**Background**

People who film outdoors on foot want a small camera drone that travels in a rucksack and flies within a minute of being taken out. We need a small quadcopter with a camera that can be aimed in flight. The maker assembles small electronic goods. It has regular suppliers for machining, casting, presswork, composites, plastics, rubber, printed parts, springs, circuit boards and coating, and buys catalogue motors and electronics.

**Goals**

- Hover for 0.13 h (about 8 minutes) on one charge.
- Lift at least twice its own weight at full throttle.
- Aim the camera in flight from 20° above the horizon to straight down, with steady pictures.
- Change the battery in the field without tools. It must not go in the wrong way round.
- Make it impossible to fit a propeller to a motor that turns the other way.
- One outside key must cut all power, the rotors included, even if the software hangs.

**Constraints**

- Volume: 20,000 a year.
- Packed for carrying, with the rotors turned by hand as suits, it fits a case pocket of 250 × 300 × 120 mm.
- Mass ready to fly: 600 g at most.
- Landing at 1.5 m/s, rated as 125 N upward on one foot. A foot that catches takes 30 N sideways.
- On level ground the camera must not touch, in a hard landing either.
- Use in dry air from 0 to 40 °C, in full sun.
- A USB-C plug and a microSD card must be reachable without opening the body.
- Factory cost: 110 euros at most, with battery, without remote control.

**Design reasoning**

**What the brief asks in numbers**

1. **Loads and energy.** I plan with 480 g, a weight of 4.7 N. At the 600 g limit, twice the weight is 2 × 0.6 × 9.81 / 4 = 2.9 N a rotor, so I size the rotor mounts for 4 N. A 1.5 m/s landing brings ½ × 0.48 × 1.5² = 0.54 J. Hover at about 100 W for 0.13 h takes 13 Wh.

**Fitting the pocket**

2. **Fixed arms.** The motors stand 182 mm apart across and 160 mm fore and aft. The frame is 222 mm wide over arms and legs, and the height is 105 mm. Folding arms would pack smaller, but add four hinges that wires must cross. The pocket doesn't need them.

3. **Two stacked two-blade propellers on each motor, 112 mm across.** At this size the discs just meet the body's outline in plan; 127 mm blades would sweep over it.
   - One two-blade propeller has half the blade area, so it needs about √2 times the speed. Full throttle, estimated at 19,000 rpm, becomes 26,900. The motor's no-load speed is 2,400 × 11.1 = 26,640 rpm.
   - A four-blade cross has the area, but some of its blades always stick out sideways. Turned to 45°, it packs at 263 × 241 mm, with 9 mm to spare on the pocket's 250 mm side.
   - Stacked pairs 28° apart, parked fore and aft, stay inside the frame's width, which leaves 28 mm there, and make the length 269 mm. The price is two more moulds.

**Turning the rotors**

4. **Direct-drive 2204 outrunners.** At 2,400 rpm/V they give 0.004 N m an ampere. Hover needs about 0.014 N m against 0.026 rated. Full throttle needs about 0.035, under the 0.045 peak but over the rating, so it is for bursts. Two 3 × 8 × 3 bearings carry each shaft; a clip under the lower one holds the 4 N of thrust.

5. **Keyed propellers.** Hollow pegs under the lower hub enter the bell's vents, and the upper hub pegs into the lower. The vents lie at 8.5 mm radius for one hand and 7.5 for the other. The pegs have 0.1 mm of play a side, so the wrong propeller doesn't seat.
   - Pegs alone would let a wrong propeller stand too high, a lower one by 2 mm and an upper one by at least 0.8 mm, with the nut still reaching the thread. So the shafts differ too: one hand has two grooves, the other three, and keys in the hub bores run in them.
   - On the wrong shaft at least one key meets steel. It reaches to 1.9 mm from the axis and the far wall lies at 2.6, which leaves 4.5 mm for a 5 mm shaft: the hub stops at the tip. This costs a second shaft; the M5 nut keeps over 70% of its thread and serves both.

**Arms that bend as one beam**

6. **Two moulded shells, split at mid-arm.** A carbon plate frame would be stiff, but needs cutting, spacers and a separate body on each aircraft. Moulds spread over 20,000 a year suit the cost limit better.
   - A 125 N landing puts 125 × 59 = 7,400 N mm on the arm at its inner screw. I estimate 710 mm⁴ for the two halves bending separately, and 5,400 joined. Joined, the stress is 7,400 × 10 / 5,400 = 14 MPa. Separate, it passes 45 MPa, near PC-ABS's yield.
   - So a web runs along each arm in both shells, with interlocking teeth and three screws in spigoted bosses.
   - The arm sockets have 0.35 mm of play on the diameter, because two mouldings this long don't shrink alike. Friction holds the halves in flight; in a hard landing they slip until the spigots bear.

**Landing on legs, not on the camera**

7. **Four hollow legs with rubber feet.** The camera drum stands 5 mm above the ground and its guards 1.6 mm. With an estimated 20 N/mm a leg, a flat landing sinks √(2 × 0.135 J / 20,000 N/m) = 3.7 mm, so the guards touch. The pod then rises on its dampers for 2.2 mm before its covers meet the belly, 3.8 mm in all. If one corner takes 125 N in all, leg and guard together, about 125 − 20 × 3.8 = 49 N of it falls to the guard. Longer legs would avoid this, but add mass and height.
   - A foot that catches puts 30 × 52.6 = 1,580 N mm on the leg's joint. The screw sits 8.2 mm from the edge that it pivots on: 190 N, or 3 MPa on 7.3 mm of thread.

**Aiming the camera**

8. **A drum on a direct-drive tilt motor.** A geared servo is cheaper, but its backlash shows in the picture. Even if a 20 g drum had its centre 3 mm off the axis, it would need only 0.02 × 9.81 × 0.003 = 0.0006 N m; the motor is rated at 0.01. The other side turns on an 8 × 12 × 3.5 bearing over a hollow pivot, through which the camera's leads pass. Travel is 30° up to 90° down, with a peg stop about 6° beyond. Four silicone balls isolate the pod, which has 1.8 mm of play in the belly.

**Power in the field**

9. **Three 1,500 mAh cells, 16.7 Wh.** The flight takes 78% of that. Two cells hold 11.1 Wh, too little. The pack slides in from the rear, where its weight balances the pod. A sprung door opens 120° when a belly tongue is pressed down, and a bridge stops the tongue before it is overbent. A rib on the pack and a lug in the bay bar the wrong way round.

10. **Boards and leads.** The battery plug is soldered into the speed controller, so there are no battery wires. Four motors at their 12 A peak draw 48 A; plug and protection carry 60. The top key works a main switch on that board by a circuit of its own, without the processor. Motor leads run beside the arm webs. No lead goes to the upper shell, so it lifts off freely. The compass sits about 55 mm behind the battery plug, away from its field. A blower cools the radio through the left flank, where a window also reaches USB-C and card.

**How it is made**

- Shells, legs and door: injection-moulded PC-ABS, mostly 1 to 1.4 mm walls; shells and legs are drafted. Battery case and tray: the V0 grade.
- Canopy and pod covers: ASA, for the sun.
- Propellers, motor seats and pod sides: PA6-GF30, for stiffness.
- Motor bases and bells: turned aluminium, for true bearing and press seats. Shafts: stainless steel, grooved, then hardened and ground.
- Damper plates: stamped aluminium. Heat spreader: cut from a finned extrusion, so that no fins have to be milled.
- Bought: stators, magnet rings, bearings, tilt motor, cameras, sensors, radio, blower, antennas, cells, dampers and screws.

**Assembly and service**

1. Press shaft and upper bearing into the bell group, in a tool that lines the shaft's grooves up with the vents, and bond the magnet ring. Balance the group with epoxy putty under the bell's roof. Bond lower bearing and stator to the base, then press the rotor in with the lower inner ring backed. Fit shim and clip.
2. Screw the motors to their seats, and seats and legs to the lower shell. Weld the legs first, antennas inside the front pair. The feet go in after the legs' screws, which are driven through the soles.
3. Fit the downward sensor, radio, damped mount, pod and nose. Plug the radio's leads while its sockets are open from above.
4. Fit heat spreader, blower, tray and boards; plug the other leads.
5. Fit door and slot liners, screw the canopy to the upper shell from inside, and close the shells with 14 screws from below.
6. Fit propellers, nuts and caps. The battery goes in last, through the open door.

In service, a motor is changed as a unit; propellers come off after the cap and one nut.

**Check against the brief**

- Pocket: met, 222 × 269 × 105 mm in 250 × 300 × 120 mm.
- In the air within a minute: to be timed. Nothing unfolds, so the electronics' start-up decides.
- Mass: 480 g on paper, but not yet shown to stay under 600 g. A fuller tally may reach about 546 g, which leaves only 9%; weigh the first samples.
- Hover 0.13 h: to be tested; little charge is spare. At 546 g it would take about 100 × (546/480)^1.5 = 121 W, or 15.8 of the 16.7 Wh, which is too close. If the samples weigh that much, they must lose mass or get larger cells before release.
- Thrust: estimated at 2.4 times the weight at 480 g, 2.1 times at 546 g; to be tested.
- Camera angle: the drum turns from 30° up to 90° down. At 20° up the nose's lower edge stays 28° above the picture's middle; whether the whole picture is free is to be tested with the lens. At 30° up the nose covers the upper half. Straight down, the bar between the guards lies about 54° off the picture's middle. Steadiness: to be tested. Unbalanced rotors would shake the picture, so each bell group is balanced in assembly, and the propeller moulds are corrected until their samples balance.
- Battery change and keying: met. The wrong way round, the pack's rib overlaps the lug by 1.2 mm, and the pack can lift only 0.5 mm. Propeller hands: met; a wrong hub stops at the shaft's tip, where the nut can't reach the thread.
- Power cut: provided in the circuit; to be tested.
- Landing: missed for now. Sharp notches in the arm may see about 60 MPa at 125 N, which is above yield. Which notches to round, and how far, has to be worked out until the calculated peak, with the shells' slip included, stays below it; this may add a few grams. After that, the landing is to be tested. For a caught foot's 30 N only the screw's thread is calculated; the 2.2 mm plate under its head and the leg's weld still have to be.
- Camera off the ground: met at rest on level ground, but open for a hard landing. The guards reach 3.4 mm below the drum, so they touch first. Whether they bear the 49 N and keep the drum clear then has to be calculated.
- Temperature: to be tested. Without a limit, a whole pack at full throttle may bring the speed controller to about 112 °C, near its capacitors' limit. So from 90 °C on, the flight controller lowers the throttle limit of all four motors alike, with enough left to land; long climbs at full power get shorter.
- Sun: ASA serves it on the canopy; the PC-ABS shells are to be tested.
- USB-C and card: met, through the flank window. It measures 14 × 8.5 mm, and a USB-C plug's grip at most 12.35 × 6.5 mm.
- Volume: the moulded, turned and stamped pieces suit 20,000 a year.
- Cost: not costed, so the 110 euros stay open until pieces, bought parts and assembly are priced. Moulded shells, fixed arms and catalogue motor parts serve it.

One change due before release isn't in the model yet: the arms still have their sharp notches.

design.py (build123d, millimetres) builds the pieces and their assembly, and ends with product, the parts list, where each made piece names the folder of its shop programs. Its other words: bodies: what moves as one, the first standing still; joins: how the copies of a body hold; joints: a tree, each at 0 in the pose drawn; after: joints that move first; holds_by: the pair that keeps a setting, or hand, or load; stops: copies that meet at the end of a range; springs: their two ends; cables: drawn only; order: each copy with the way it comes from, and how far; show: about six seconds of the product at work; comes_out: pulls right out; limbs: a latch, tab or flap that bends as part of its piece; yearly: how many are made in a year; spec: the ratings, loads, sizes and flows of such a product; drives: what moves each axis; tools: tool points with their payload; balances: it walks, flies, swims or balances. Part 1 of 3:

FILE: design.py
"""Quadcopter camera drone: four outrunner motors on fixed arms, and a tilting camera pod. The nose is at -y."""
import math
from functools import cache

from build123d import *


# ---------------------------------------------------------------- axes
MOTOR_X = 91
MOTOR_Y = 80                        # half the wheelbase
SEAT_TOP = 74                       # the face that each motor stands on
ARM_SWEEP, HEAD_ANGLE = 22, 50      # arms and their ends in plan
CORNERS = [(-1, -1), (1, -1), (1, 1), (-1, 1)]  # front right, front left, rear left, rear right
ROTOR_POSE = {-1: 27, 1: 30}
POD_Y, POD_Z = -78.5, 23
TILT_RANGE, TILT_OVERRUN = (-30, 90), 5

# ---------------------------------------------------------------- fasteners
PILOT, CLEAR, BOSS = 1.6, 2.3, 4.2                    # 2 mm thread-forming screws
SMALL_PILOT, SMALL_CLEAR, SMALL_BOSS = 1.35, 2, 3.6   # 1.7 mm thread-forming screws
WELL = 4.4                          # sinks the head of a shell screw
SHELL_CLEAR = 2.4                   # passes a shell screw, ISO 273 medium
PILOT_DEPTH, CORING = 6.5, 2.2      # tall bosses are cored from below
DRAFT = 0.7
FIT = 0.1                           # play a side between mouldings
GLUE, RETAINER = 0.04, 0.02         # play on the diameter of a bonded seat, and of a bearing in retaining compound

# ---------------------------------------------------------------- body
WALL, THIN_WALL = 1.2, 1            # shells; canopy, legs, screw towers, motor seats and tray
BELLY, ROOF = 34, 81.5
SPLIT = 64                          # the seam between the shells
FLOOR = BELLY + WALL
NECK_Y, WAIST_Y = -68, 48
# z, nose y, half widths at nose, neck, waist and tail, tail y
HULL = [(BELLY, -97.6, 27.4, 30.8, 33.2, 26.5, 72),
        (43, -98.6, 27.7, 32.7, 38.8, 27.6, 72.5),
        (53.5, -98.8, 27.9, 33.3, 44.7, 28.8, 72.8),
        (SPLIT, -99, 28.1, 33.5, 44.9, 29, 73),
        (77.5, -98.7, 27.8, 33.2, 44.6, 28.7, 72.7),
        (80, -97.6, 27, 32.4, 43.7, 27.9, 71.6),
        (ROOF, -96, 26, 31.3, 42.6, 26.9, 70)]
HULL_RADII = (12, 14, 18, 18, 7)
ARM_BOTTOM, ARM_HALF, ARM_BEVEL = 55, 12.5, 1.5
ARM_FLOOR = ARM_BOTTOM + WALL
# distance from the motor, shoulder z, top z, half width of the top
ARM = [(6, 66.5, 68, 10.6), (19, 71.8, 75, 8.6), (31, 71.8, 73.3, 10.6), (44, 71.8, 73.3, 10.6),
       (51, 71.8, 74.6, 9), (57, 71.8, 77, 7), (63, 71.8, 77, 7)]
HEAD = [(19.8, -13.6), (19.8, 8), (8.4, 18.8), (-7, 18.8), (-18.8, 7), (-18.8, -7), (-7, -18.8), (15, -18.8)]
HEAD_SHOULDER, HEAD_DECK, HEAD_SLOPE = 68.1, 69.9, 0.14
SLOT_AT, SLOT_Z, SLOT_LENGTH, SLOT_HEIGHT, SLOT_RADIUS = 38, 64.7, 33.5, 9.5, 1.2
LINER_FACE, LINER_PLUG, LINER_DEPTH, LINER_WALL, LAP = 12.2, 1.2, 3, 1, 1.2
LINER_PIP = (2.4, 0.3)
# A web runs along each arm in both shells, and their bosses are spigoted, so that the halves bend as one beam
ARM_SCREWS, WEB, BOSS_SPIGOT, SPIGOT_PLAY = (20.5, 36.5, 52.5), 1, 1.5, 0.35
ROOT_WEB, SPINE = 1.4, (2, 4)       # thicker where the arm meets the fuselage and the head
TOOTH, TOOTH_AT, TOOTH_FLANK = (4, 3), 8, 5  # length and depth of the teeth by which the upper webs key into the lower
KNEES = {-1: (24, -50), 1: (21.7, 52)}  # where the front and rear webs meet the ribs across the fuselage
CROSS_RIB_Z, WEB_STEP = 72, 28.5    # the upper ribs' edge, and where the front webs step aside for the pod's mount
ARM_LANE, WIRE_CLIPS, CLIP_GAP = 7.4, (29.5, 44), 1.6  # where the motor's leads run, and the forks that hold them
SIDE_SCREW, SIDE_PLAY = (36.5, 22), 0.1  # these two bosses set the shells fore and aft, in sockets that are slotted across the body
TAB_YS, TAB_RISE = (-42, -11, 38), 2  # ribs that line the shells up
BELLY_VENTS = [(x, y, 14) for x in (-21.5, 21.5) for y in range(3, 40, 3)]
VENT_WIDTH = 1.6
THUMB_SLOT = (32, 14, 34)           # y, width, length: pushes the battery out
SPRUE_STUB = 3.5                    # under the belly, cut off level with the latch's guard
POD_PLAY = 1.8                      # round the pod in the belly's opening, for its dampers to work
ROOF_WINDOWS = [(-16.5, 76, 59), (36, 72, 24), (-73, 34, 38), (63, 40, 8)]  # y, width, length

# y, half width, height of the edge and of the crown
DOME = [(-99, 24, 82, 82.4), (-87, 25, 85, 88.2), (-75, 27, 85.5, 92), (-63, 31, 86.2, 93.9), (-51, 37, 86.8, 94.6),
        (-37, 39, 86.8, 94.9), (-21, 39, 86.8, 94.9), (-5, 39, 86.6, 94.6), (11, 39, 86.4, 94), (27, 39, 86, 93),
        (43, 38, 85.5, 91.3), (58, 32, 85, 88.6), (73, 24, 83.4, 84.2)]
CANOPY_RADII = (12, 14, 18, 18, 10)
BAND_INSET, BAND_LEAN = 0.6, 0.5
SEAM_X, SEAM_WIDTH, SEAM_DEPTH = 17.6, 0.9, 0.3
CANOPY_SCREWS, CANOPY_PILOTS = [(-21, -70), (21, -70), (-12, 55), (12, 55)], (7.4, 7.4, 6.4, 6.4)
KEY_Y, KEY_SEAT, KEY_D, KEY_HOLE = -3, 93, 12, 9.4

# ---------------------------------------------------------------- nose (x right, y up, z forward from the panel's face)
PANEL_Y, PANEL_Z = -98.4, 60.6
PANEL = [(15.9, -16), (17.2, SPLIT - PANEL_Z), (17.1, 16)]
PANEL_RADII = (3, 0, 0.8)
PANEL_PLUG, PANEL_BACK, PANEL_WALL, PANEL_RECESS = 1.1, 2.2, 1.7, 0.6
PANEL_FLANGE = (36.4, 33.6)
LENS_UP, LENS_RING, LENS_GLASS, LENS_HOLE, RING_HEIGHT, RING_CHAMFER = 6.8, 9.4, 5.5, 4.2, 1.5, 0.4
WINDOW_UP, WINDOW = -6.4, (13, 11, 2)
MODULE_BACK, MODULE_PITCH, MODULE_BOARD = 6.6, 19, (24, 11, 1)

# ---------------------------------------------------------------- motor (z up from the seat, x outward)
COLLAR_R, COLLAR_HOLE, SEAT_PLATE, SEAT_SKIRT = 16.4, 33.4, 1.5, 8.5
SEAT_SCREW_R, SEAT_SCREW_ANGLES = 12.6, (0, 132, -132)
HOUSING_SCREW_R, HOUSING_SCREW_ANGLES = 11.7, (100, -100)
WIRE_R, WIRE_SLOT = 11, (5.6, 11.8)                         # passes the motor's MR30 plug, and cooling air
RING_R, RING_BORE, RING_TOP = 15.6, 14.2, 3.3
HOUSING_R, HOUSING_TOP = 16, 14.7
HOUSING_WALL = 1.1
INLET, INLET_YS = (5.2, 4), (-6.5, 0, 6.5)
LIGHT_RADII, LIGHT_SPAN, LIGHT_THICK, LIGHT_LEAD, LIGHT_SPREAD = (9.7, 14), 164, 0.8, -66, 7
MOUNT_CIRCLE = 12
BASE_D, BASE_FLANGE, BASE_NECK, BASE_SHOULDER, BASE_TOP, BASE_BORE = 16, 3.5, 9, 12, 12.5, 6.5
NECK_TOP, SEAT_LEAD = 6.5, 0.3
ROTOR_BEARING = (3, 8, 3)           # MR83
STATOR_D, STATOR_BORE, STATOR_Z, STACK, SLOTS, END_TURN = 22, 10, 8, 4, 12, 1.2
POLES, AIR_GAP, FLUX_BORE, FLUX_Z = 14, 0.25, 26.4, (7, 14)
MAGNET_WIDTH = 2.7
BELL_D, BELL_SEAT, BELL_TOP, BELL_RIM = 28, 24, 17, 15
BELL_ROOF, BELL_POCKET, BELL_BORE, BELL_SPIGOT = 15, 24, 5.2, 1.2
VENT_R, VENT_D, VENTS = {1: 8.5, -1: 7.5}, 4.5, 6           # each hand has its own circle, so that no propeller fits the wrong motor
SHAFT_END, SHAFT_TOP, SHAFT_COLLAR, COLLAR_Z, SHAFT_NOSE, THREAD_START = -1.8, 29.6, 7, 14, 4.2, 23.2
PROP_SHAFT, PROP_PITCH, SHAFT_PRESS, SHAFT_HOLLOW = 5, 0.8, 0.04, 2  # hollow M5 propeller shaft
# Each hand's shaft has its own grooves, so that no hub passes the wrong shaft's tip: their angles, width and floor, and how near the axis the hubs' keys reach
SHAFT_KEYS, KEYWAY, HUB_KEY = {1: (90, 270), -1: (60, 180, 300)}, (1.4, 1.75), 1.9
SHIM, CLIP_GROOVE, CLIP_WIDTH, CLIP_THICK = 0.3, 2.3, 0.65, 0.6       # DIN 6799; the shim is picked to set the end play
HUB_R, HUB_BORE, HUB_JOINT, HUB_FLOOR, HUB_TOP, CAP_TOP = 11.5, 10.3, 22, 24.2, 29.4, 31
LOWER_BLADE, UPPER_BLADE = (19, 4), (27.3, -0.8)            # height of the root, droop of the tip
STAGGER = 28                        # two even pairs of blades, the upper behind the lower
PEG, BLADE_EDGE, NUT_HEIGHT = 2.4, 0.7, 5
HUB_STEP, HUB_BOSS, HUB_PLAY, CRUSH_RIB = 20.3, 8.4, 0.2, 1  # three crush ribs centre each hub on the shaft's plain part
HUB_OUTLETS, OUTLET_SPAN = (58, 122, 238, 302), 52          # fling out the motor's cooling air
HUB_RIB, RIB_TOE = 3, 4.7
HOOK_ANGLES, HOOK_R, HOOK_BARB, NAIL_NOTCH = (90, 270), 8.9, 0.6, (6, 0.9)
# radius, chord, pitch angle, thickness, share of the droop
BLADE = [(8, 9, 16, 2.2, 0), (14, 9.5, 19, 2, 0.04), (20, 11.6, 20.5, 1.7, 0.22), (26, 13.2, 20, 1.5, 0.45),
         (32, 13.4, 18.5, 1.35, 0.63), (38, 12.4, 17, 1.25, 0.77), (44, 10.6, 15.3, 1.2, 0.87),
         (50, 7.8, 13.6, 1.15, 0.94), (56, 3, 12, 1.1, 1)]

# ---------------------------------------------------------------- legs (x outward from the motor's axis)
# z, inner face, seam, outer face, half width, corner
LEG = [(2.4, 0.6, 7, 13.4, 8, 3.4), (6.2, -0.9, 10, 16.4, 11.6, 4.2), (12.6, -1.2, 13.8, 19.6, 13.2, 4.5),
       (50.4, -1.2, 13.8, 19.6, 13.2, 4.5), (52.2, -1.2, 12.6, 17.8, 11.7, 4), (ARM_BOTTOM, -1.2, 12.6, 17.8, 11.7, 4)]
FOOT_D = 12.8
SOLE_WALL = 2                       # takes a hard landing
FOOT_NECK, FOOT_BARB = 6.4, 0.6     # the leg's screw and its driver pass when the foot is out
SPIGOT, BULKHEAD_TOP, BULKHEAD = 2.5, 52.2, 2.2
LEG_PILOT, LEG_CLEAR, LEG_BOSS, LEG_BOSS_TOP = 2.3, 3.1, 5.8, 62.5  # 2.9 mm thread-forming screw
COAX_HOLES, COAX_HOLE = [(3.8, -5.4), (3.8, 5.4)], 3.2
LEG_PANEL, LEG_FLUTE, GROOVE, GROOVE_DEPTH = (14, 33, 32), 4.2, 0.9, 0.3  # width, height and middle of the inner panel
LEG_TABS = (20, 42)
ANTENNA = (0.6, 8, 30)

# ---------------------------------------------------------------- pod (z along the tilt axis, x rearward, y up)
DRUM_R, DRUM_HALF, DRUM_CROWN, DRUM_BORE, CAP_JOINT = 18, 19.5, 0.4, 16.4, -18.2
POD_SLOT = (10.8, 18.4)
WELL_R, WELL_FLOOR = 10.5, 10       # the tilt motor's pocket in the drum
DRUM_SCREWS = [(4.5, 11.2), (4.5, -11.2)]
CAMERA, CAMERA_X, CAMERA_LENS = (9, 14, 14), 0.5, (9.5, 14.6)
CAMERA_RIB_Y, CAMERA_GRIP = 5.6, 0.05  # six crush ribs, each this tight on the camera, hold it without play
TILT_D, TILT_BASE, TILT_CIRCLE, TILT_ROTOR_PITCH = 20, 2, 12, 9
TILT_STACK, TILT_TOOTH, TILT_END = 4, 1.8, 2.3  # its stator's length and teeth, and the end wall of its bell
TILT_LEAD = 7.4                     # where its leads leave the back of its base
PIVOT_BEARING, PIVOT_PRESS = (8, 12, 3.5), 0.04  # MR128; the light press only centres it, between shoulder and drum
PIVOT_BORE, LEAD_WINDOW = 6, (8.8, 3.4)  # pass the four- and seven-way JST SH plugs
STOP_R, STOP_ANGLE, STOP_PEG = 13, 215, 2.4
CHEEK_IN, CHEEK_PLATE, CHEEK_OUT, COVER_OUT = 20, 21.3, 23.9, 24.7
CHEEK_TOP, CHEEK_STEP, CHEEK_BOTTOM, CHEEK_RAKE, COVER_TOP = 20, -10, -21.4, 1.2, 12.8
COVER = [(13.6, CHEEK_STEP), (15.2, -5), (15.2, 8.4), (10.6, 9), (10.6, COVER_TOP)]  # its shoulders are the pod's bump stop under the belly
COVER_SCREWS, COVER_WALL, SUNK_SCREW = [(11, -3), (-11, -3)], 1, (1.7, 4.5, 3.2)  # diameter, length and head
LUG_X, LUG_Z = 5, 22.2
BAR_AT, BAR_D = (9, -18.7), 4
DAMPER_X, DAMPER_Y, DAMPER_HEIGHT, DAMPER_NECK = 15.5, 8, 7, 4
SHEET = 1
PLATE_Z = POD_Z + CHEEK_TOP
FRAME_Z = PLATE_Z + SHEET + DAMPER_HEIGHT
FRAME_SCREWS = [(x, y) for x in (-24, 24) for y in (-59.5, KNEES[-1][1])]

# ---------------------------------------------------------------- battery, door, tray and boards
PACK_FRONT, PACK_BACK, PACK_HALF, PACK_BOTTOM, PACK_TOP, PACK_WALL, PACK_LEAD = -13, 69.3, 19, 37, 62.4, 0.9, 1.5
KEY_X, KEY_RIB, KEY_LUG_Y = 14, 1.4, 61  # a rib under the pack, and a lug that bars it the wrong way round
CELL, CELL_TAB = (35, 68, 7), 3     # the three cells have 2.4 of free room above them, to swell by a tenth
CELL_PAD, PAD_FITTED, CELL_SPACER = (30, 2, 18), 1.5, (18, CELL_TAB, 21)
PROTECTION = (34.6, 1, 22)
SOCKET, SOCKET_Z, SOCKET_FLANGE, SOCKET_LEAD = (20, 5.5), 58.5, (1.5, 1.2), 0.6
BLADE_XS, PLUG_BLADE = (-8.1, -4.9, -1.7, 1.7, 4.9, 8.1), (0.6, 5, 3.2)
PLUG_HALF, PLUG_DEPTH, PLUG_PIN, PLUG_HOLE = 11, 7, 1.6, 1.9
RAIL_X, RAIL_RAMP = 11, (6, 0.9)
HINGE_Y, DOOR_HALF, DOOR_THICK, KNUCKLE, TRUNNION, JAMB, DOOR_SWING = 70.2, 20, 1.4, 2.2, 2, 1.6, 120
DOOR_GAP, DOOR_LINTEL = 0.3, 2.4
# The door's spring gives 1.5 N mm shut and 0.6 open, against 0.3 of the door's weight
SPRING_WIRE, SPRING_D, SPRING_COILS, SPRING_PITCH, SPRING_FREE = 0.25, 2.15, 12, 0.28, 200
SPRING_X, SPRING_STUB, SPRING_LEG, SPRING_SLANTS = 8, (1.6, 4.4), 5.4, (3, 18)  # its legs lie on the tail's wall and on the door
LATCH_WIDTH, LATCH_ROOT, LATCH_TIP, LATCH_SLIT, LATCH_CATCH, LATCH_TRAVEL = 15, 58.5, 73.6, 1.4, 1, 7
LATCH_RIB_YS, GUARD_Y, GUARD_GAP = (51, 57.8), (68.5, 71), 1.7  # ribs at the latch's root, and the bridge that stops its tongue
DECK, DECK_FRONT, DECK_BACK, SKIRT, TRAY_FOOT = 62.9, -30, 66, 58, 41
DECK_WINDOWS = [(-2, 24, 7), (17, 34, 19), (56.5, 34, 11)]  # y, width, length
TRAY_X, TRAY_YS, TRAY_LEG = 24, (-4, 44), 10
BOARD_CORNER, BOARD_PITCH, STACK_Y = 3, 30.5, -11  # the usual 30.5 mm square of flight stacks
ESC, ESC_Z, ESC_HOLE, MAIN = (69, 44, 1.2), 67.7, 2.2, (54, 42, 1.2)
SPACER, SPACER_STUD, SPACER_TAP = (4.5, 6), 5.5, 4.5  # across flats and height
GROMMET, GROMMET_FLANGE = (3, 4, 6), 1.4  # bore, neck and flange
SHOULDER = (MAIN[2] + 2 * GROMMET_FLANGE, 3)  # the board screws' shoulder and thread
ESC_TOP = ESC_Z + ESC[2]
MAIN_Z = ESC_TOP + SPACER[1] + GROMMET_FLANGE
MAIN_TOP = MAIN_Z + MAIN[2]
SWITCH_HEIGHT = 8.5
RADIO_SOCKETS = {"pod": -11.5, "nose": -5.5, "controller": 2, "right antenna": 8.5, "left antenna": 12}  # upright, along its front edge
FAN_SOCKET = -8                     # on its rear edge
RADIO_X, RADIO_Y, RADIO_Z, RADIO, RADIO_PITCH, RADIO_TOP = 19.5, -31, 40.5, (32, 32, 1.2), 20, 45.5
SPREADER, SPREADER_Z, SPREADER_SCREWS = (26, 26, 1), 46.5, [(0, -10.8), (0, 10.8)]
FIN, FINS, FIN_PITCH = (0.9, 6.3), 6, 3.2
THERMAL_PAD = (14, 16, 1.25)        # squeezed to 1
BLOWER, BLOWER_X, BLOWER_Z, BLOWER_EARS, BLOWER_FLANGE = (20, 20, 6), -4, 47.2, [(-8, -8), (-8, 8)], 1.2
INTAKE, INTAKE_SLOTS, INTAKE_PITCH = (14.4, 19), 6, 2.8
# Windows in the left flank as y, width, bottom and top: one for the radio's USB-C plug and memory card, four for its cooling air
FLANK_WINDOWS = [(RADIO_Y, 14, 38.3, 46.8)] + [(RADIO_Y + y, 3, 48.4, 53.2) for y in (-6.6, -2.2, 2.2, 6.6)]
DOWN_Y, DOWN_Z = -56.3, 39.6
GNSS_Y, GNSS_Z, GNSS, GNSS_PAD = 39, 71.5, (22, 22, 3), (16, 16, 1)  # the compass stands 55 behind the battery's plug
# JST SH sockets on the flight controller: their mouths on its edge, and the way that they face
SOCKETS = {"radio": (0, -MAIN[1] / 2, -90), "tilt": (MAIN[0] / 2, -12, 0), "down": (MAIN[0] / 2, -1, 0), "link": (0, MAIN[1] / 2, 90),
           "pod": (-MAIN[0] / 2, -13, 180), "nose": (-MAIN[0] / 2, -4, 180), "satellite": (-MAIN[0] / 2, 6, 180)}
SOCKET_MID, SOCKET_TALL = 1.5, 4.3
# On the speed controller: an AMASS MR30 socket for each motor at its front and rear edges, and a JST SH for each lamp at its sides
PHASE_X, PHASE_PITCH, PHASE_MID, LAMP_Y = 26.4, 3.5, 2.6, 3.2
PLUG_PINS = [(x, PACK_FRONT - PLUG_DEPTH / 2 - STACK_Y) for x in BLADE_XS]


# ================================================================ helpers
def polar(r, angle):
    return r * math.cos(math.radians(angle)), r * math.sin(math.radians(angle))


def square(pitch, y=0):
    return [(sx * pitch / 2, y + sy * pitch / 2) for sx, sy in CORNERS]


def both_sides(half, z=0):
    """A closed row of points from its right half, which runs upward."""
    return [(x, y, z) for x, y in half] + [(-x, y, z) for x, y in half[::-1]]


def outline(points, radii=None, inset=0.0):
    """An anticlockwise polygon with rounded corners, moved inward by inset."""
    points, corners = [Vector(*p) for p in points], []
    for a, b, c, r in zip(points[-1:] + points, points, points[1:] + points[:1], radii or [0] * len(points)):
        before, after = (b - a).normalized(), (c - b).normalized()
        turn = math.atan2(before.cross(after).Z, before.dot(after))
        left = Vector(0, 0, 1).cross(before + after).normalized()
        b += left * (inset / math.cos(turn / 2))
        r = max(r - math.copysign(1, turn) * inset, 0.3) if r else 0
        reach = r * abs(math.tan(turn / 2))
        corners.append((b - before * reach, b + left * math.copysign(r / math.cos(turn / 2) - r, turn), b + after * reach))
    edges = []
    for (start, middle, end), (following, _, _) in zip(corners, corners[1:] + corners[:1]):
        edges += [Edge.make_three_point_arc(start, middle, end)] if start != end else []
        edges.append(Edge.make_line(end, following))
    return Wire(edges)


def facets(rings):
    """The solid between polygons that have equally many corners."""
    faces = [Face(Wire.make_polygon(ring)) for ring in (rings[0], rings[-1])]
    for low, high in zip(rings, rings[1:]):
        for k in range(len(low)):
            a, b, c, d = (Vector(*p) for p in (low[k - 1], low[k], high[k], high[k - 1]))
            flat = abs((b - a).cross(d - a).normalized().dot(c - a)) < 1e-7
            faces.append(Face(Wire.make_polygon([a, b, c, d])) if flat else
                         Face.make_surface_from_curves(Edge.make_line(a, b), Edge.make_line(d, c)))
    return Solid(Shell(faces)).fix().clean()


def section(points):
    """Half the section of a round piece, from (radius, z) points."""
    return Face(Wire.make_polygon([(r, 0, z) for r, z in points]))


def post(x, y, root, tip, d, draft=DRAFT):
    """A round boss or core pin along z, d across at its tip."""
    grown = d / 2 + abs(tip - root) * math.tan(math.radians(draft))
    at = Plane((x, y, root), z_dir=(0, 0, tip - root))
    return Solid.make_cone(grown, d / 2, abs(tip - root), at) if draft else Solid.make_cylinder(d / 2, abs(tip - root), at)


def hole(x, y, z0, z1, d):
    return post(x, y, z0, z1, d, 0)


def pilot(x, y, mouth, bottom, d=PILOT):
    """A cored hole for a thread-forming screw, with its lead-in."""
    way = math.copysign(1, bottom - mouth)
    taper = abs(bottom - mouth) * math.tan(math.radians(0.5))
    shape = [(0, mouth - way), (d / 2 + 0.25, mouth - way), (d / 2 + 0.25, mouth), (d / 2, mouth + 0.3 * way), (d / 2 - taper, bottom), (0, bottom)]
    return Solid.revolve(section(shape), 360, Axis.Z).moved(Location((x, y, 0)))


def rib(x, y, root, tip, width, length, draft=DRAFT):
    """A drafted block along z, width x length at its tip."""
    grown = abs(tip - root) * math.tan(math.radians(draft))
    return facets([[(x + sx * (width / 2 + g), y + sy * (length / 2 + g), z) for sx, sy in CORNERS] for z, g in ((root, grown), (tip, 0))])


def webs(points, root, tip, thick=WEB):
    """Drafted ribs along z, from each point in plan to the next."""
    ends = [Vector(*p[:2]) for p in points]
    return [rib(0, 0, root, tip, (b - a).length, thick, 0.5).moved(Location((a + b) / 2, (0, 0, math.degrees(math.atan2(b.Y - a.Y, b.X - a.X)))))
            for a, b in zip(ends, ends[1:])]


def prism(shape, x0, x1):
    """A profile of (y, z) points, drawn out along x."""
    return facets([[(x, y, z) for y, z in shape] for x in (x0, x1)])


def block(x0, x1, y0, y1, z0, z1):
    return Solid.make_box(abs(x1 - x0), abs(y1 - y0), abs(z1 - z0), Plane((min(x0, x1), min(y0, y1), min(z0, z1))))


def rounded(width, length, radius, z=0, x=0, y=0, inset=0):
    return outline([(x + sx * width / 2, y + sy * length / 2, z) for sx, sy in CORNERS], [radius] * 4, inset)


def slab(width, length, radius, z0, z1, x=0, y=0, draft=0):
    """A round-cornered plate, width x length at z0, that narrows toward z1 by the draft."""
    if not draft:
        return Solid.extrude(Face(rounded(width, length, radius, z0, x, y)), (0, 0, z1 - z0))
    lean = abs(z1 - z0) * math.tan(math.radians(draft))
    return Solid.make_loft([rounded(width, length, radius, z0, x, y), rounded(width, length, radius, z1, x, y, lean)], ruled=True)


def corner_place(corner, angle, z=0):
    """At a motor, with x pointing outward at that angle off the product's x axis."""
    sx, sy = corner
    x, y = polar(1, angle)
    return Location((sx * MOTOR_X, sy * MOTOR_Y, z), (0, 0, math.degrees(math.atan2(sy * y, sx * x))))


def at(place, *point):
    return tuple(round(v, 3) for v in (place * Location(point)).position)


def hand(corner):
    """1 for a rotor that turns anticlockwise, seen from above."""
    return corner[0] * corner[1]


HEADS = [corner_place(c, HEAD_ANGLE) for c in CORNERS]
MOTORS = [corner_place(c, HEAD_ANGLE, SEAT_TOP) for c in CORNERS]
ARMS = [corner_place(c, ARM_SWEEP) for c in CORNERS]
ROTORS = [Location((c[0] * MOTOR_X, c[1] * MOTOR_Y, SEAT_TOP), (0, 0, -hand(c) * ROTOR_POSE[c[1]])) for c in CORNERS]
LINERS = [arm * Location((-SLOT_AT, hand(c) * LINER_FACE, SLOT_Z), (-90 * hand(c), 0, 0)) for c, arm in zip(CORNERS, ARMS)]
NOSE = Location((0, PANEL_Y, PANEL_Z), (90, 0, 0))
POD = Location(Plane((0, POD_Y, POD_Z), x_dir=(0, 1, 0), z_dir=(1, 0, 0)))
IDLER = POD * Location((0, 0, 0), (0, 180, 0))
DOOR = Location((0, HINGE_Y, SPLIT), (-90, 0, 0))
UPSIDE_DOWN = Location((0, 0, 0), (180, 0, 0))
SEAT_SCREWS = [polar(SEAT_SCREW_R, a) for a in SEAT_SCREW_ANGLES]
HOUSING_SCREWS = [polar(HOUSING_SCREW_R, a) for a in HOUSING_SCREW_ANGLES]
MOUNT_SCREWS = [polar(MOUNT_CIRCLE / 2, 45 + 90 * k) for k in range(4)]
TILT_SCREWS = [polar(TILT_CIRCLE / 2, 30 + 120 * k) for k in range(3)]
SIDE_SCREWS = [(side * SIDE_SCREW[0], SIDE_SCREW[1]) for side in (-1, 1)]
ARM_TOWERS = [at(arm, -d, 0, 0)[:2] for arm in ARMS for d in ARM_SCREWS]
SHELL_SCREWS = ARM_TOWERS + SIDE_SCREWS
SEAT_TOWERS = [at(head, x, y, 0)[:2] for head in HEADS for x, y in SEAT_SCREWS]
TRAY_SCREWS = [(x, y) for x in (-TRAY_X, TRAY_X) for y in TRAY_YS]
TALL_BOSSES = [(x, y, FRAME_Z - PILOT_DEPTH - WALL) for x, y in FRAME_SCREWS]
RADIO_SCREWS = [(RADIO_X + x, y) for x, y in square(RADIO_PITCH, RADIO_Y)]
BLOWER_SCREWS = [(BLOWER_X + x, RADIO_Y + y) for x, y in BLOWER_EARS]
STACK_SCREWS = square(BOARD_PITCH, STACK_Y)
SHELL_SEAT = SPLIT - BOSS_SPIGOT - WALL  # under the heads of the shell screws
DAMPERS = [(sx * DAMPER_X, sy * DAMPER_Y) for sx, sy in CORNERS]
LUG_SCREWS = [(sx * LUG_Z, sy * LUG_X) for sx, sy in CORNERS]
MODULE_SCREWS = [(-MODULE_PITCH / 2, 0), (MODULE_PITCH / 2, 0)]
FOOT_X, SOLE = LEG[0][2], LEG[0][0]


# ================================================================ skin
def hull_plan(row, z, inset, radii=HULL_RADII):
    _, nose, at_nose, at_neck, at_waist, at_tail, tail = row
    half = [(at_nose, nose), (at_neck, NECK_Y), (at_waist, -WAIST_Y), (at_waist, WAIST_Y), (at_tail, tail)]
    return outline(both_sides(half, z), radii + radii[::-1], inset)


def hull(inset):
    """The fuselage, moved inward by inset."""
    plans = []
    for k, row in enumerate(HULL):
        rise = {0: 1, len(HULL) - 3: -0.2, len(HULL) - 2: -0.6, len(HULL) - 1: -1}.get(k, 0)
        sideways = {0: 0.95, 1: 1.1, len(HULL) - 1: 0.45, len(HULL) - 2: 0.85}.get(k, 1)
        plans.append(hull_plan(row, row[0] + rise * inset, sideways * inset))
    return Solid.make_loft(plans, ruled=True)


def limb(inset):
    """The front left arm with its head, moved inward by inset."""
    side, bevel, lean = ARM_HALF - inset, 0.4 * inset, 0.2
    rings = []
    for d, shoulder, top, crown in ARM:
        half = [(side - lean - ARM_BEVEL + inset - bevel, ARM_BOTTOM + inset), (side - lean, ARM_BOTTOM + ARM_BEVEL + bevel),
                (side, SPLIT), (side - lean, shoulder - bevel), (crown - bevel, top - 1.05 * inset)]
        rings.append([(-d, y, z) for y, z, _ in both_sides(half)])
    levels = [(ARM_BOTTOM + inset, 1.3 + bevel, 0), (ARM_BOTTOM + ARM_BEVEL + bevel, lean + inset, 0), (SPLIT, inset, 0),
              (HEAD_SHOULDER - bevel, 0.15 + inset, HEAD_SLOPE), (HEAD_DECK - inset, 1.3 + bevel, HEAD_SLOPE)]
    plans = [[(p.X, p.Y, z - slope * p.X) for p in (e.start_point() for e in outline(HEAD, inset=step).edges())] for z, step, slope in levels]
    return facets(rings).moved(ARMS[1]).fuse(facets(plans).moved(HEADS[1]))


@cache
def skin(inset=0):
    """Fuselage and arms as one solid; with inset = WALL, the room inside."""
    front = [limb(inset), limb(inset).mirror(Plane.YZ)]
    return hull(inset).fuse(*front, *(arm.mirror(Plane.XZ) for arm in front))


@cache
def dome(inset=0):
    """The canopy's solid: a crowned top inside a leaning band."""
    arches = []
    for y, half, edge, crown in DOME:
        rise = crown - edge
        shape = [(half + 6, edge - 1 - 0.6 * rise), (half, edge), (0.8 * half, edge + 0.55 * rise), (0.42 * half, edge + 0.92 * rise)]
        points = [(x, y, z - inset * (1.05 + 0.2 * abs(x) / half)) for x, z, _ in [*both_sides(shape)[:4], (0, crown, 0), *both_sides(shape)[4:]]]
        feet = [(p[0], y, ROOF - 6) for p in (points[-1], points[0])]
        top = Edge.make_spline([Vector(p) for p in points], parameters=[0, 1, 2.2, 4.2, 6.4, 8.6, 10.6, 11.8, 12.8])
        arches.append(Wire([top, *(Edge.make_line(a, b) for a, b in zip([points[-1], *feet], [*feet, points[0]]))]))
    levels = (ROOF - bool(inset), ROOF + 14.5)
    band = [hull_plan(HULL[-1], z, BAND_INSET + 1.12 * inset + BAND_LEAN * (z - ROOF), CANOPY_RADII) for z in levels]
    return (Solid.make_loft(arches) & Solid.make_loft(band, ruled=True)).solid()


def panel_face(grow=0.0, z=0):
    return Face(outline(both_sides(PANEL, z), PANEL_RADII + PANEL_RADII[::-1], -grow))


def wall_openings():
    """Nose, arm slots and battery bay: each is a notch in both shells."""
    nose = Solid.extrude(panel_face(FIT, -PANEL_PLUG - 1), (0, 0, 4)).moved(NOSE)
    slot = slab(SLOT_LENGTH, SLOT_HEIGHT, SLOT_RADIUS, -2, 1)
    side = both_sides([(DOOR_HALF + DOOR_GAP - 0.05, FLOOR), (DOOR_HALF + DOOR_GAP + 0.25, SPLIT), (DOOR_HALF + DOOR_GAP + 0.2, SPLIT + DOOR_LINTEL)])
    bay = facets([[(x, y, z) for x, z, _ in side] for y in (HINGE_Y - 1, HINGE_Y + 5)])
    return [nose, *(slot.moved(liner) for liner in LINERS), bay]


def jambs(root):
    """The two ribs beside the battery door, which carry its trunnions."""
    x = DOOR_HALF + DOOR_GAP + JAMB / 2 + 0.45
    return [rib(side * x, HINGE_Y + 0.1, root, SPLIT, JAMB, 7, 0.5) for side in (-1, 1)]


def trunnion_bore():
    reach = DOOR_HALF + DOOR_GAP + JAMB + 1
    return Solid.make_cylinder(TRUNNION / 2 + FIT, 2 * reach, Plane((-reach, HINGE_Y, SPLIT), z_dir=(1, 0, 0)))


def leg_plan(row, inset=0.0, z=None):
    level, inner, seam, outer, half, corner = row
    side = [(outer, corner - half), (outer - corner, 0.03 - half), (seam, -half), (inner + corner, 0.2 - half), (inner, corner - half)]
    points = [(x, y, level if z is None else z) for x, y in side[::-1] + [(x, -y) for x, y in side]]
    return [tuple(e.start_point()) for e in outline(points, inset=inset).edges()]


def leg_spigot():
    """The rim under each arm's head that enters the leg."""
    rings = [facets([leg_plan(LEG[-1], inset, ARM_BOTTOM + top), leg_plan(LEG[-1], inset + lean, ARM_BOTTOM - SPIGOT - more)])
             for inset, lean, top, more in ((THIN_WALL + FIT, 0.1, 0.3, 0), (THIN_WALL + FIT + 1.1, -0.1, 1, 1))]
    return rings[0].cut(rings[1])


def leg_anchor():
    """The boss that takes a leg's screw, with ribs that spread a knock to the walls of the arm's head"""
    floor, inner, outer, side = ARM_FLOOR - 0.3, LEG[-1][1], HEAD[0][0] - 0.8, HEAD[2][1] - 0.8
    ribs = [rib((inner + FOOT_X) / 2, y, floor, LEG_BOSS_TOP, FOOT_X - inner, 0.9, 0.5) for y in (-1.7, 1.7)]
    ribs += [rib(FOOT_X + 0.7, 0, floor, LEG_BOSS_TOP, 0.9, 2 * side, 0.5), rib((SEAT_SCREW_R + outer) / 2, 0, floor, LEG_BOSS_TOP, outer - SEAT_SCREW_R, 0.9, 0.5)]
    return [post(FOOT_X, 0, floor, LEG_BOSS_TOP + 0.3, LEG_BOSS), post(FOOT_X, 0, ARM_BOTTOM + 0.3, BULKHEAD_TOP, LEG_BOSS), *ribs]


def arm_top(distance):
    (d0, _, z0, _), (d1, _, z1, _) = next(rows for rows in zip(ARM, ARM[1:]) if distance <= rows[1][0])
    return z0 + (z1 - z0) * (distance - d0) / (d1 - d0)


def web_line(corner, arm):
    """An arm's web in plan: its three screws, the end of its full height, and its knee."""
    (sx, sy), towers = corner, [Vector(*at(arm, -d, 0, 0)) for d in ARM_SCREWS]
    knee = Vector(sx * KNEES[sy][0], KNEES[sy][1])
    share = (WEB_STEP - abs(knee.X)) / abs(towers[-1].X - knee.X) if sy < 0 else 0
    return [tuple(p) for p in (*towers, knee + (towers[-1] - knee) * share, knee)]


def arm_frames(root, cross_edge):
    """In one shell: the arms' webs, and the ribs from knee to knee. The battery lies where the lower rear one would."""
    parts = [part for x, y in KNEES.values() if y < 0 or root > SPLIT for part in webs([(-x - WEB / 2, y), (x + WEB / 2, y)], root, cross_edge)]
    for corner, arm in zip(CORNERS, ARMS):
        line = web_line(corner, arm)
        for k, thick in enumerate((ROOT_WEB, WEB, ROOT_WEB)):
            parts += webs(line[k:k + 2], root, SPLIT, thick)
        parts += webs(line[2::2], root, cross_edge) if corner[1] < 0 else []
    return parts


def web_teeth(play, thick):
    """One in each arm's outer span and one at its root; with play, their notches."""
    tooth = [(side * (TOOTH[0] / 2 + play + rise * math.tan(math.radians(TOOTH_FLANK))), SPLIT - TOOTH[1] - 2 * play + rise)
             for side, rise in ((-1, 0), (1, 0), (1, TOOTH[1] + 0.5), (-1, TOOTH[1] + 0.5))]
    spans = [[Vector(*p) for p in web_line(corner, arm)[k:k + 2]] for corner, arm in zip(CORNERS, ARMS) for k in (0, 2)]
    return [prism(tooth, -thick / 2, thick / 2).moved(Location(Plane(a + (b - a).normalized() * TOOTH_AT, x_dir=(b - a).cross(Vector(0, 0, 1)), z_dir=(0, 0, 1))))
            for a, b in spans]


def head_spine(corner, head, arm):
    """From the leg's ribs by way of a tower of the motor seat to the arm's web"""
    tower = polar(SEAT_SCREW_R, hand(corner) * SEAT_SCREW_ANGLES[1])
    points = [at(head, LEG[-1][1] + 1, hand(corner) * 1.7, 0), at(head, *tower, 0), at(arm, -ARM_SCREWS[0], 0, 0)]
    return [part for k, thick in enumerate(SPINE) for part in webs(points[k:k + 2], ARM_FLOOR - 0.3, SPLIT - 0.1, thick)]


def flank_windows():
    return [block(HULL[0][4] - 2, HULL[3][4] + 2, y - width / 2, y + width / 2, low, high) for y, width, low, high in FLANK_WINDOWS]


def latch_frame():
    """Ribs under the belly round the latch's root, and the bridge under its tongue"""
    x, low, first = LATCH_WIDTH / 2 + LATCH_SLIT + WALL / 2 + 0.2, BELLY - GUARD_GAP - WALL, LATCH_RIB_YS[0] - WALL / 2
    return ([rib(side * x, (first + GUARD_Y[1]) / 2, BELLY + 0.3, low, WALL, GUARD_Y[1] - first) for side in (-1, 1)]
            + [rib(0, y, BELLY + 0.3, low, 2 * x, WALL) for y in LATCH_RIB_YS] + [block(-x, x, *GUARD_Y, low, low + WALL)])


# ================================================================ body pieces
def make_lower_shell():
    floor, arm_floor, sill = FLOOR - 0.3, ARM_FLOOR - 0.3, HINGE_Y - DOOR_THICK / 2 - FIT
    screwed = ([(x, y, TRAY_FOOT, PILOT) for x, y in TRAY_SCREWS] + [(x, y, FRAME_Z, PILOT) for x, y in FRAME_SCREWS]
               + [(x, y, RADIO_Z, PILOT) for x, y in RADIO_SCREWS] + [(x, y, BLOWER_Z, SMALL_PILOT) for x, y in BLOWER_SCREWS]
               + [(x, DOWN_Y, DOWN_Z, SMALL_PILOT) for x, _ in MODULE_SCREWS])
    rail = [(PACK_FRONT, floor), (sill, floor), (sill, PACK_BOTTOM - RAIL_RAMP[1]), (sill - RAIL_RAMP[0], PACK_BOTTOM), (PACK_FRONT + 0.1, PACK_BOTTOM)]
    with BuildPart() as inside:  # what grows out of the sloping walls
        add([post(x, y, BELLY, SPLIT, WELL + 2 * THIN_WALL) for x, y in SIDE_SCREWS] + jambs(BELLY) + arm_frames(BELLY, FRAME_Z))
        add([rib(side * (HULL[3][4] - 2), y, BELLY, SPLIT, 4, 1) for side in (-1, 1) for y in TAB_YS])
        add(skin(WALL / 2), mode=Mode.INTERSECT)
    with BuildPart() as shell:
        add(skin())
        add(skin(WALL), mode=Mode.SUBTRACT)
        split(bisect_by=Plane.XY.offset(SPLIT), keep=Keep.BOTTOM)
        add(inside.part)
        add([rib(side * (HULL[3][4] - WALL - FIT - 1.35), y, SPLIT - 1, SPLIT + TAB_RISE, 2.5, 0.9, 0.5) for side in (-1, 1) for y in TAB_YS])
        add(wall_openings() + flank_windows() + web_teeth(SPIGOT_PLAY / 2, 2 * ROOT_WEB) + [trunnion_bore()], mode=Mode.SUBTRACT)
        # arms: screw towers, wire clips, liner stops, and what holds the legs
        add([post(x, y, arm_floor, SPLIT, WELL + 2 * THIN_WALL) for x, y in ARM_TOWERS + SEAT_TOWERS]
            + [rib(-d, -hand(c) * ARM_LANE + side * (CLIP_GAP + 1.2) / 2, arm_floor, SPLIT - 1, 1.6, 1.2, 0.5).moved(arm)
               for c, arm in zip(CORNERS, ARMS) for d in WIRE_CLIPS for side in (-1, 1)]
            + [rib(-SLOT_AT + d, hand(c) * (LINER_FACE - LINER_DEPTH - LINER_WALL - 1.2), arm_floor, SPLIT, 1, 2, 0.5).moved(arm)
               for c, arm in zip(CORNERS, ARMS) for d in (-5, 5)]
            + [part.moved(head) for head in HEADS for part in (leg_spigot(), *leg_anchor())])
        add([part for corner in zip(CORNERS, HEADS, ARMS) for part in head_spine(*corner)])
        # floor: the blower's intake, bosses, the battery's ramped rails and the lug that keys it
        add(rib(BLOWER_X, RADIO_Y, floor, BLOWER_Z, *INTAKE, 0.5) - rib(BLOWER_X, RADIO_Y, BLOWER_Z, floor, INTAKE[0] - 2.1, INTAKE[1] - 2.1, 0.5))
        add([post(x, y, floor, top, BOSS if d == PILOT else SMALL_BOSS, 0.5) for x, y, top, d in screwed]
            + [prism(rail, x - 0.5, x + 0.5) for x in (-RAIL_X, RAIL_X)] + [rib(-KEY_X, KEY_LUG_Y, floor, PACK_BOTTOM - 0.2, 2, 3)])
        add([pilot(x, y, top, max(top - PILOT_DEPTH * (1 + (top == BLOWER_Z)), FLOOR - 0.1), d) for x, y, top, d in screwed]
            + [post(x, y, BELLY - 1, top, CORING) for x, y, top in TALL_BOSSES]
            + [post(x, y, BELLY - 1, SHELL_SEAT, WELL) for x, y in SHELL_SCREWS] + [post(x, y, BELLY - 1, SPLIT - WALL, WELL) for x, y in SEAT_TOWERS]
            + [post(x, y, SPLIT + 1, SPLIT - BOSS_SPIGOT, BOSS + SPIGOT_PLAY, 0.5) for x, y in ARM_TOWERS]
            + [pilot(FOOT_X, 0, BULKHEAD_TOP, LEG_BOSS_TOP - 1, LEG_PILOT).moved(head) for head in HEADS], mode=Mode.SUBTRACT)
        with BuildSketch(Plane.XY.offset(SPLIT - BOSS_SPIGOT)):
            with Locations(*SIDE_SCREWS):
                SlotOverall(BOSS + SPIGOT_PLAY, BOSS + SIDE_PLAY)
        extrude(amount=BOSS_SPIGOT + 1, taper=-0.5, mode=Mode.SUBTRACT)
        add([hole(x, y, SHELL_SEAT - 1, SPLIT + 1, d) for screws, d in ((SHELL_SCREWS, SHELL_CLEAR), (SEAT_TOWERS, CLEAR)) for x, y in screws]
            + [hole(x, y, ARM_BOTTOM - 1, ARM_FLOOR + 1, COAX_HOLE).moved(head) for head in HEADS[:2] for x, y in COAX_HOLES], mode=Mode.SUBTRACT)
        # belly: pod opening, sensor window, vents, thumb slot and the slits beside the latch
        with BuildSketch(Plane.XY.offset(BELLY - 1)):
            with Locations((0, POD_Y)):
                RectangleRounded(2 * (DRUM_HALF + POD_PLAY), 2 * math.sqrt((DRUM_R + POD_PLAY) ** 2 - (BELLY - POD_Z) ** 2), 2)
                RectangleRounded(2 * (COVER_OUT + POD_PLAY), 2 * (COVER[-1][0] + POD_PLAY), 2.5)
            with Locations((0, DOWN_Y)):
                RectangleRounded(10, 6, 1.5)
            with Locations((BLOWER_X, RADIO_Y)), GridLocations(1, INTAKE_PITCH, 1, INTAKE_SLOTS):
                SlotOverall(INTAKE[0] - 2.6, VENT_WIDTH)
            for x, y, length in BELLY_VENTS:
                with Locations((x, y)):
                    SlotOverall(length, VENT_WIDTH)
            with Locations((0, THUMB_SLOT[0])):
                RectangleRounded(*THUMB_SLOT[1:], 6)
            with Locations(*[(side * (LATCH_WIDTH + LATCH_SLIT) / 2, LATCH_TIP) for side in (-1, 1)]):
                SlotOverall(2 * (LATCH_TIP - LATCH_ROOT), LATCH_SLIT, rotation=90)
        extrude(amount=WALL + 1.4, mode=Mode.SUBTRACT)
        # the latch: a tongue of the belly, whose barb stands behind the door
        catch, barb = HINGE_Y + DOOR_THICK / 2 + FIT, FLOOR + DOOR_GAP + LATCH_CATCH
        add(prism([(catch, BELLY), (LATCH_TIP, BELLY), (LATCH_TIP, FLOOR), (catch + 0.4, barb), (catch, barb)], -LATCH_WIDTH / 2, LATCH_WIDTH / 2))
        add(latch_frame())
        add(post(0, 0, BELLY + 0.3, BELLY - GUARD_GAP - WALL, SPRUE_STUB))
    return shell.part

def make_upper_shell():
    back, spigot = PANEL_Y + PANEL_BACK + FIT, SPLIT - BOSS_SPIGOT
    with BuildPart() as inside:  # bosses, webs, door jambs and the stops behind the nose panel
        add([post(x, y, ROOF, spigot, BOSS, 0.5) for x, y in SHELL_SCREWS] + arm_frames(ROOF, CROSS_RIB_Z) + jambs(ROOF))
        add([rib(x, back + 1.6, ROOF, PANEL_Z + PANEL[-1][1] - 2, 1, 3, 0.5) for x in (-15, 15)])
        add(skin(WALL / 2), mode=Mode.INTERSECT)
    with BuildPart() as shell:
        add(skin())
        add(skin(WALL), mode=Mode.SUBTRACT)
        split(bisect_by=Plane.XY.offset(SPLIT), keep=Keep.TOP)
        add([inside.part, *web_teeth(0, ROOT_WEB)])
        add(wall_openings() + [trunnion_bore()], mode=Mode.SUBTRACT)
        add([hole(0, 0, SPLIT + 0.5, ROOF, COLLAR_HOLE).moved(head) for head in HEADS]
            + [pilot(-d, 0, spigot, arm_top(d) - WALL - 0.2).moved(arm) for arm in ARMS for d in ARM_SCREWS] + [pilot(x, y, spigot, SPLIT + 7.5) for x, y in SIDE_SCREWS]
            + [post(x, y, ROOF + 1, SPLIT + 8.7, 2.2) for x, y in SIDE_SCREWS], mode=Mode.SUBTRACT)
        with BuildSketch(Plane.XY.offset(ROOF - 2)):
            for y, width, length in ROOF_WINDOWS:
                with Locations((0, y)):
                    RectangleRounded(width, length, min(6, length / 3))
            with Locations(*CANOPY_SCREWS):
                Circle(CLEAR / 2)
        extrude(amount=3, mode=Mode.SUBTRACT)
    return shell.part


def make_canopy():
    with BuildPart() as inside:
        add([post(x, y, ROOF + 15, ROOF, BOSS, 0.5) for x, y in CANOPY_SCREWS] + [post(0, KEY_Y, ROOF + 15, KEY_SEAT - WALL, KEY_D + 2.6)])
        add(dome(THIN_WALL / 2), mode=Mode.INTERSECT)
    with BuildPart() as seams:
        with Locations((-SEAM_X, 0, ROOF), (SEAM_X, 0, ROOF)):
            Box(SEAM_WIDTH, 220, 40)
        add(dome(SEAM_DEPTH), mode=Mode.SUBTRACT)
    with BuildPart() as canopy:
        add(dome())
        add(dome(THIN_WALL), mode=Mode.SUBTRACT)
        add(inside.part)
        add(seams.part, mode=Mode.SUBTRACT)
        add([pilot(x, y, ROOF, ROOF + depth) for (x, y), depth in zip(CANOPY_SCREWS, CANOPY_PILOTS)] + [hole(0, KEY_Y, KEY_SEAT, ROOF + 15, KEY_D + 2 * FIT)], mode=Mode.SUBTRACT)
        add(hole(0, KEY_Y, KEY_SEAT - 2, KEY_SEAT + 1, KEY_HOLE), mode=Mode.SUBTRACT)
    return canopy.part


def make_power_key():
    """A soft key, buttoned into the canopy, whose stem stands on the power switch"""
    stem, neck = MAIN_TOP + SWITCH_HEIGHT + 0.1 - KEY_SEAT, KEY_HOLE / 2
    with BuildPart() as key:
        revolve(section([(0, stem), (1.9, stem), (2, 0.75), (neck - 0.8, 0.75), (neck - 0.7, -WALL - 1), (neck, -WALL - 1), (neck + 0.5, -WALL - 0.3),
                         (neck + 0.5, -WALL), (neck, -WALL), (neck, 0), (KEY_D / 2, 0), (KEY_D / 2, 0.9), (KEY_D / 2 - 1, 1.3), (0, 1.4)]), Axis.Z)
    return key.part


def make_slot_liner():
    length, height, back = SLOT_LENGTH - 2 * FIT, SLOT_HEIGHT - 2 * FIT, -LINER_DEPTH - LINER_WALL
    with BuildPart() as liner:
        add(slab(length, height, SLOT_RADIUS, -LINER_PLUG, 0, draft=1))
        add(slab(length + 2 * LAP, height + 2 * LAP, SLOT_RADIUS + LAP, -LINER_PLUG, -LINER_PLUG - LINER_WALL, draft=1))
        add(slab(length, height, SLOT_RADIUS + 0.4, -LINER_PLUG - LINER_WALL, back, draft=2))
        add(slab(length - 2 * LINER_WALL, height - 2 * LINER_WALL, 0.8, 0.5, -LINER_DEPTH, draft=2), mode=Mode.SUBTRACT)
        add(post(0, 0, -LINER_DEPTH - 0.1, LINER_PIP[1] - LINER_DEPTH, LINER_PIP[0], 10))
    return liner.part


def make_nose_panel():
    bosses = [(x, up) for x, _ in MODULE_SCREWS for up in (LENS_UP, WINDOW_UP)]
    with BuildPart() as panel:
        extrude(panel_face(), PANEL_PLUG, dir=(0, 0, -1))
        add(slab(*PANEL_FLANGE, 2, -PANEL_PLUG, -PANEL_BACK, draft=1))
        add(slab(28, 27, 2, -PANEL_BACK - 0.1, -PANEL_WALL, draft=10), mode=Mode.SUBTRACT)
        add([post(x, y, -PANEL_WALL + 0.1, -MODULE_BACK, SMALL_BOSS) for x, y in bosses])
        add([pilot(x, y, -MODULE_BACK, -PANEL_WALL, SMALL_PILOT) for x, y in bosses], mode=Mode.SUBTRACT)
        with BuildSketch():
            with Locations((0, LENS_UP)):
                Circle(LENS_RING / 2 + FIT / 2)
            with Locations((0, WINDOW_UP)):
                RectangleRounded(WINDOW[0] + 2 * FIT, WINDOW[1] + 2 * FIT, WINDOW[2] + FIT)
        extrude(amount=-PANEL_RECESS, mode=Mode.SUBTRACT)
        add([hole(0, LENS_UP, 0, -PANEL_BACK, LENS_HOLE), slab(WINDOW[0] - 3, WINDOW[1] - 3, 1, 0, -PANEL_BACK, y=WINDOW_UP)], mode=Mode.SUBTRACT)
    return panel.part


def make_lens_ring():
    with BuildPart() as ring:
        Cylinder(LENS_RING / 2, RING_HEIGHT, align=(Align.CENTER, Align.CENTER, Align.MIN))
        chamfer(ring.edges().sort_by(Axis.Z)[-1], RING_CHAMFER)
        Hole(LENS_GLASS / 2 + FIT / 2)
    return ring.part


def make_lens_glass():
    with BuildPart() as glass:
        Cylinder(LENS_GLASS / 2, 1, align=(Align.CENTER, Align.CENTER, Align.MIN))
    return glass.part


def make_sensor_window():
    with BuildPart() as window:
        with BuildSketch():
            RectangleRounded(*WINDOW)
        extrude(amount=1.1, taper=3)
    return window.part


def sensor_board():
    with BuildSketch() as board:
        RectangleRounded(*MODULE_BOARD[:2], 1.5)
        with Locations(*MODULE_SCREWS):
            Circle(SMALL_CLEAR / 2, mode=Mode.SUBTRACT)
    return board.sketch


def make_nose_camera():
    """Board camera with an M7 lens, its socket on the back"""
    with BuildPart() as camera:
        extrude(sensor_board(), -MODULE_BOARD[2])
        add([slab(9, 9, 1, 0, 2), hole(0, 0, 2, MODULE_BACK - PANEL_WALL - 0.3, 7), block(-4, 4, -2, 2, -MODULE_BOARD[2], -3.5)])
        add(post(0, 0, MODULE_BACK, 1.5, 2.6, 10), mode=Mode.SUBTRACT)
    return camera.part


def make_rangefinder():
    """Infrared emitter and receiver on a board, its socket on the back"""
    with BuildPart() as finder:
        extrude(sensor_board(), -MODULE_BOARD[2])
        add([slab(9, 5, 1, 0, 4.4), block(-3, 3, -2, 2, -MODULE_BOARD[2], -3.5)])
        add([hole(x, 0, 3.9, 5, 2.6) for x in (-2.2, 2.2)], mode=Mode.SUBTRACT)
    return finder.part


# ================================================================ motor pieces
def make_motor_seat():
    top, drop = COLLAR_R - 0.25, SPLIT - SEAT_TOP
    with BuildPart() as seat:
        revolve(section([(3.5, 0), (top - 0.5, 0), (top, -0.5), (COLLAR_R, -SEAT_SKIRT), (COLLAR_R - THIN_WALL, -SEAT_SKIRT),
                         (top - THIN_WALL, -SEAT_PLATE), (3.5, -SEAT_PLATE)]), Axis.Z)
        revolve(section([(BASE_D / 2 + 0.05, 0), (BASE_D / 2 + 0.2, 1), (BASE_D / 2 + 1, 1), (BASE_D / 2 + 1.05, 0)]), Axis.Z)  # centres the motor
        for angle in SEAT_SCREW_ANGLES:
            with Locations(Rot(0, 0, angle)):
                add(slab(BOSS + 1.2, BOSS + 0.2, BOSS / 2, -1, drop, x=SEAT_SCREW_R + 0.5, draft=DRAFT))
        add([pilot(x, y, drop, -SEAT_PLATE) for x, y in SEAT_SCREWS], mode=Mode.SUBTRACT)
        with BuildSketch(Plane.XY.offset(-SEAT_PLATE - 0.2)):
            with Locations(*MOUNT_SCREWS):
                Circle(CLEAR / 2)
            with Locations(*HOUSING_SCREWS):
                Circle(SMALL_CLEAR / 2)
            with Locations((-WIRE_R, 0)):
                RectangleRounded(*WIRE_SLOT, 2.6)
            with Locations(Rot(0, 0, LIGHT_LEAD) * Pos(sum(LIGHT_RADII) / 2, 0)):
                RectangleRounded(2.6, 5, 1.2)
        extrude(amount=3, mode=Mode.SUBTRACT)
        add(block(-WIRE_R, -BASE_D / 2 + 1.5, -WIRE_SLOT[1] / 2, WIRE_SLOT[1] / 2, 0, 2), mode=Mode.SUBTRACT)
    return seat.part


def make_light_board():
    """An arc of lamps inside the orange ring"""
    with BuildPart() as board:
        with BuildSketch():
            Circle(LIGHT_RADII[1])
            Circle(LIGHT_RADII[0], mode=Mode.SUBTRACT)
            Polygon((0, 0), polar(40, -LIGHT_SPAN / 2), (40, 0), polar(40, LIGHT_SPAN / 2), align=None, mode=Mode.INTERSECT)
        extrude(amount=LIGHT_THICK)
    return board.part


def make_orange_ring():
    with BuildPart() as ring:
        with BuildSketch(Plane.XZ):
            with BuildLine():
                Polyline((RING_R - 0.35, RING_TOP), (RING_BORE + 0.06, RING_TOP), (RING_BORE, RING_TOP / 2), (RING_BORE + 0.06, 0), (RING_R - 0.35, 0))
                ThreePointArc((RING_R - 0.35, 0), (RING_R, RING_TOP / 2), (RING_R - 0.35, RING_TOP))
            make_face()
        revolve(axis=Axis.Z)
    return ring.part


def housing_inlets():
    """Slots on the side toward the body, through which the bell draws its cooling air"""
    low = RING_TOP + WALL + 0.6
    return [block(-HOUSING_R - 1, -HOUSING_R / 2, y - INLET[0] / 2, y + INLET[0] / 2, low, low + INLET[1]) for y in INLET_YS]


def make_motor_housing():
    foot, floor, bore = HOUSING_R - 0.2, RING_TOP + WALL, BASE_D / 2 + 0.6
    with BuildPart() as housing:
        revolve(section([(bore, RING_TOP), (RING_BORE - 1.1, RING_TOP), (RING_BORE - 1.05, RING_TOP - 1), (RING_BORE - 0.15, RING_TOP - 1),
                         (RING_BORE - 0.05, RING_TOP), (foot - 0.4, RING_TOP), (foot, RING_TOP + 0.4), (HOUSING_R, HOUSING_TOP - 0.4),
                         (HOUSING_R - 0.3, HOUSING_TOP), (HOUSING_R - HOUSING_WALL, HOUSING_TOP), (foot - HOUSING_WALL, floor + 0.4),
                         (foot - HOUSING_WALL - 0.4, floor), (bore, floor)]), Axis.Z)
        add([post(x, y, RING_TOP + 0.2, 0, SMALL_BOSS) for x, y in HOUSING_SCREWS])
        add([pilot(x, y, 0, floor + 0.3, SMALL_PILOT) for x, y in HOUSING_SCREWS], mode=Mode.SUBTRACT)
        add([slab(WIRE_SLOT[0] + 4, WIRE_SLOT[1], 2.6, RING_TOP - 0.1, floor + 0.1, x=2 - WIRE_R),
             block(-HOUSING_R, -WIRE_R, -WIRE_SLOT[1] / 2, WIRE_SLOT[1] / 2, 0, RING_TOP)], mode=Mode.SUBTRACT)
        add(housing_inlets(), mode=Mode.SUBTRACT)
    return housing.part


def make_motor_base():
    """Carries the stator outside and both bearings inside"""
    seat, width, tube, lead = (ROTOR_BEARING[1] + RETAINER) / 2, ROTOR_BEARING[2], (STATOR_BORE - GLUE) / 2, SEAT_LEAD
    with BuildPart() as base:
        revolve(section([(seat + lead, 0), (BASE_D / 2 - 0.3, 0), (BASE_D / 2, 0.3), (BASE_D / 2, BASE_FLANGE), (BASE_NECK / 2, BASE_FLANGE),
                         (BASE_NECK / 2, NECK_TOP), (BASE_SHOULDER / 2, NECK_TOP), (BASE_SHOULDER / 2, STATOR_Z), (tube, STATOR_Z),
                         (tube, BASE_TOP - 0.3), (tube - 0.3, BASE_TOP), (seat + lead, BASE_TOP), (seat, BASE_TOP - lead), (seat, BASE_TOP - width),
                         (BASE_BORE / 2, BASE_TOP - width), (BASE_BORE / 2, width), (seat, width), (seat, lead)]), Axis.Z)
        add([hole(x, y, -1, BASE_FLANGE + 1, 2) for x, y in MOUNT_SCREWS], mode=Mode.SUBTRACT)
    return base.part
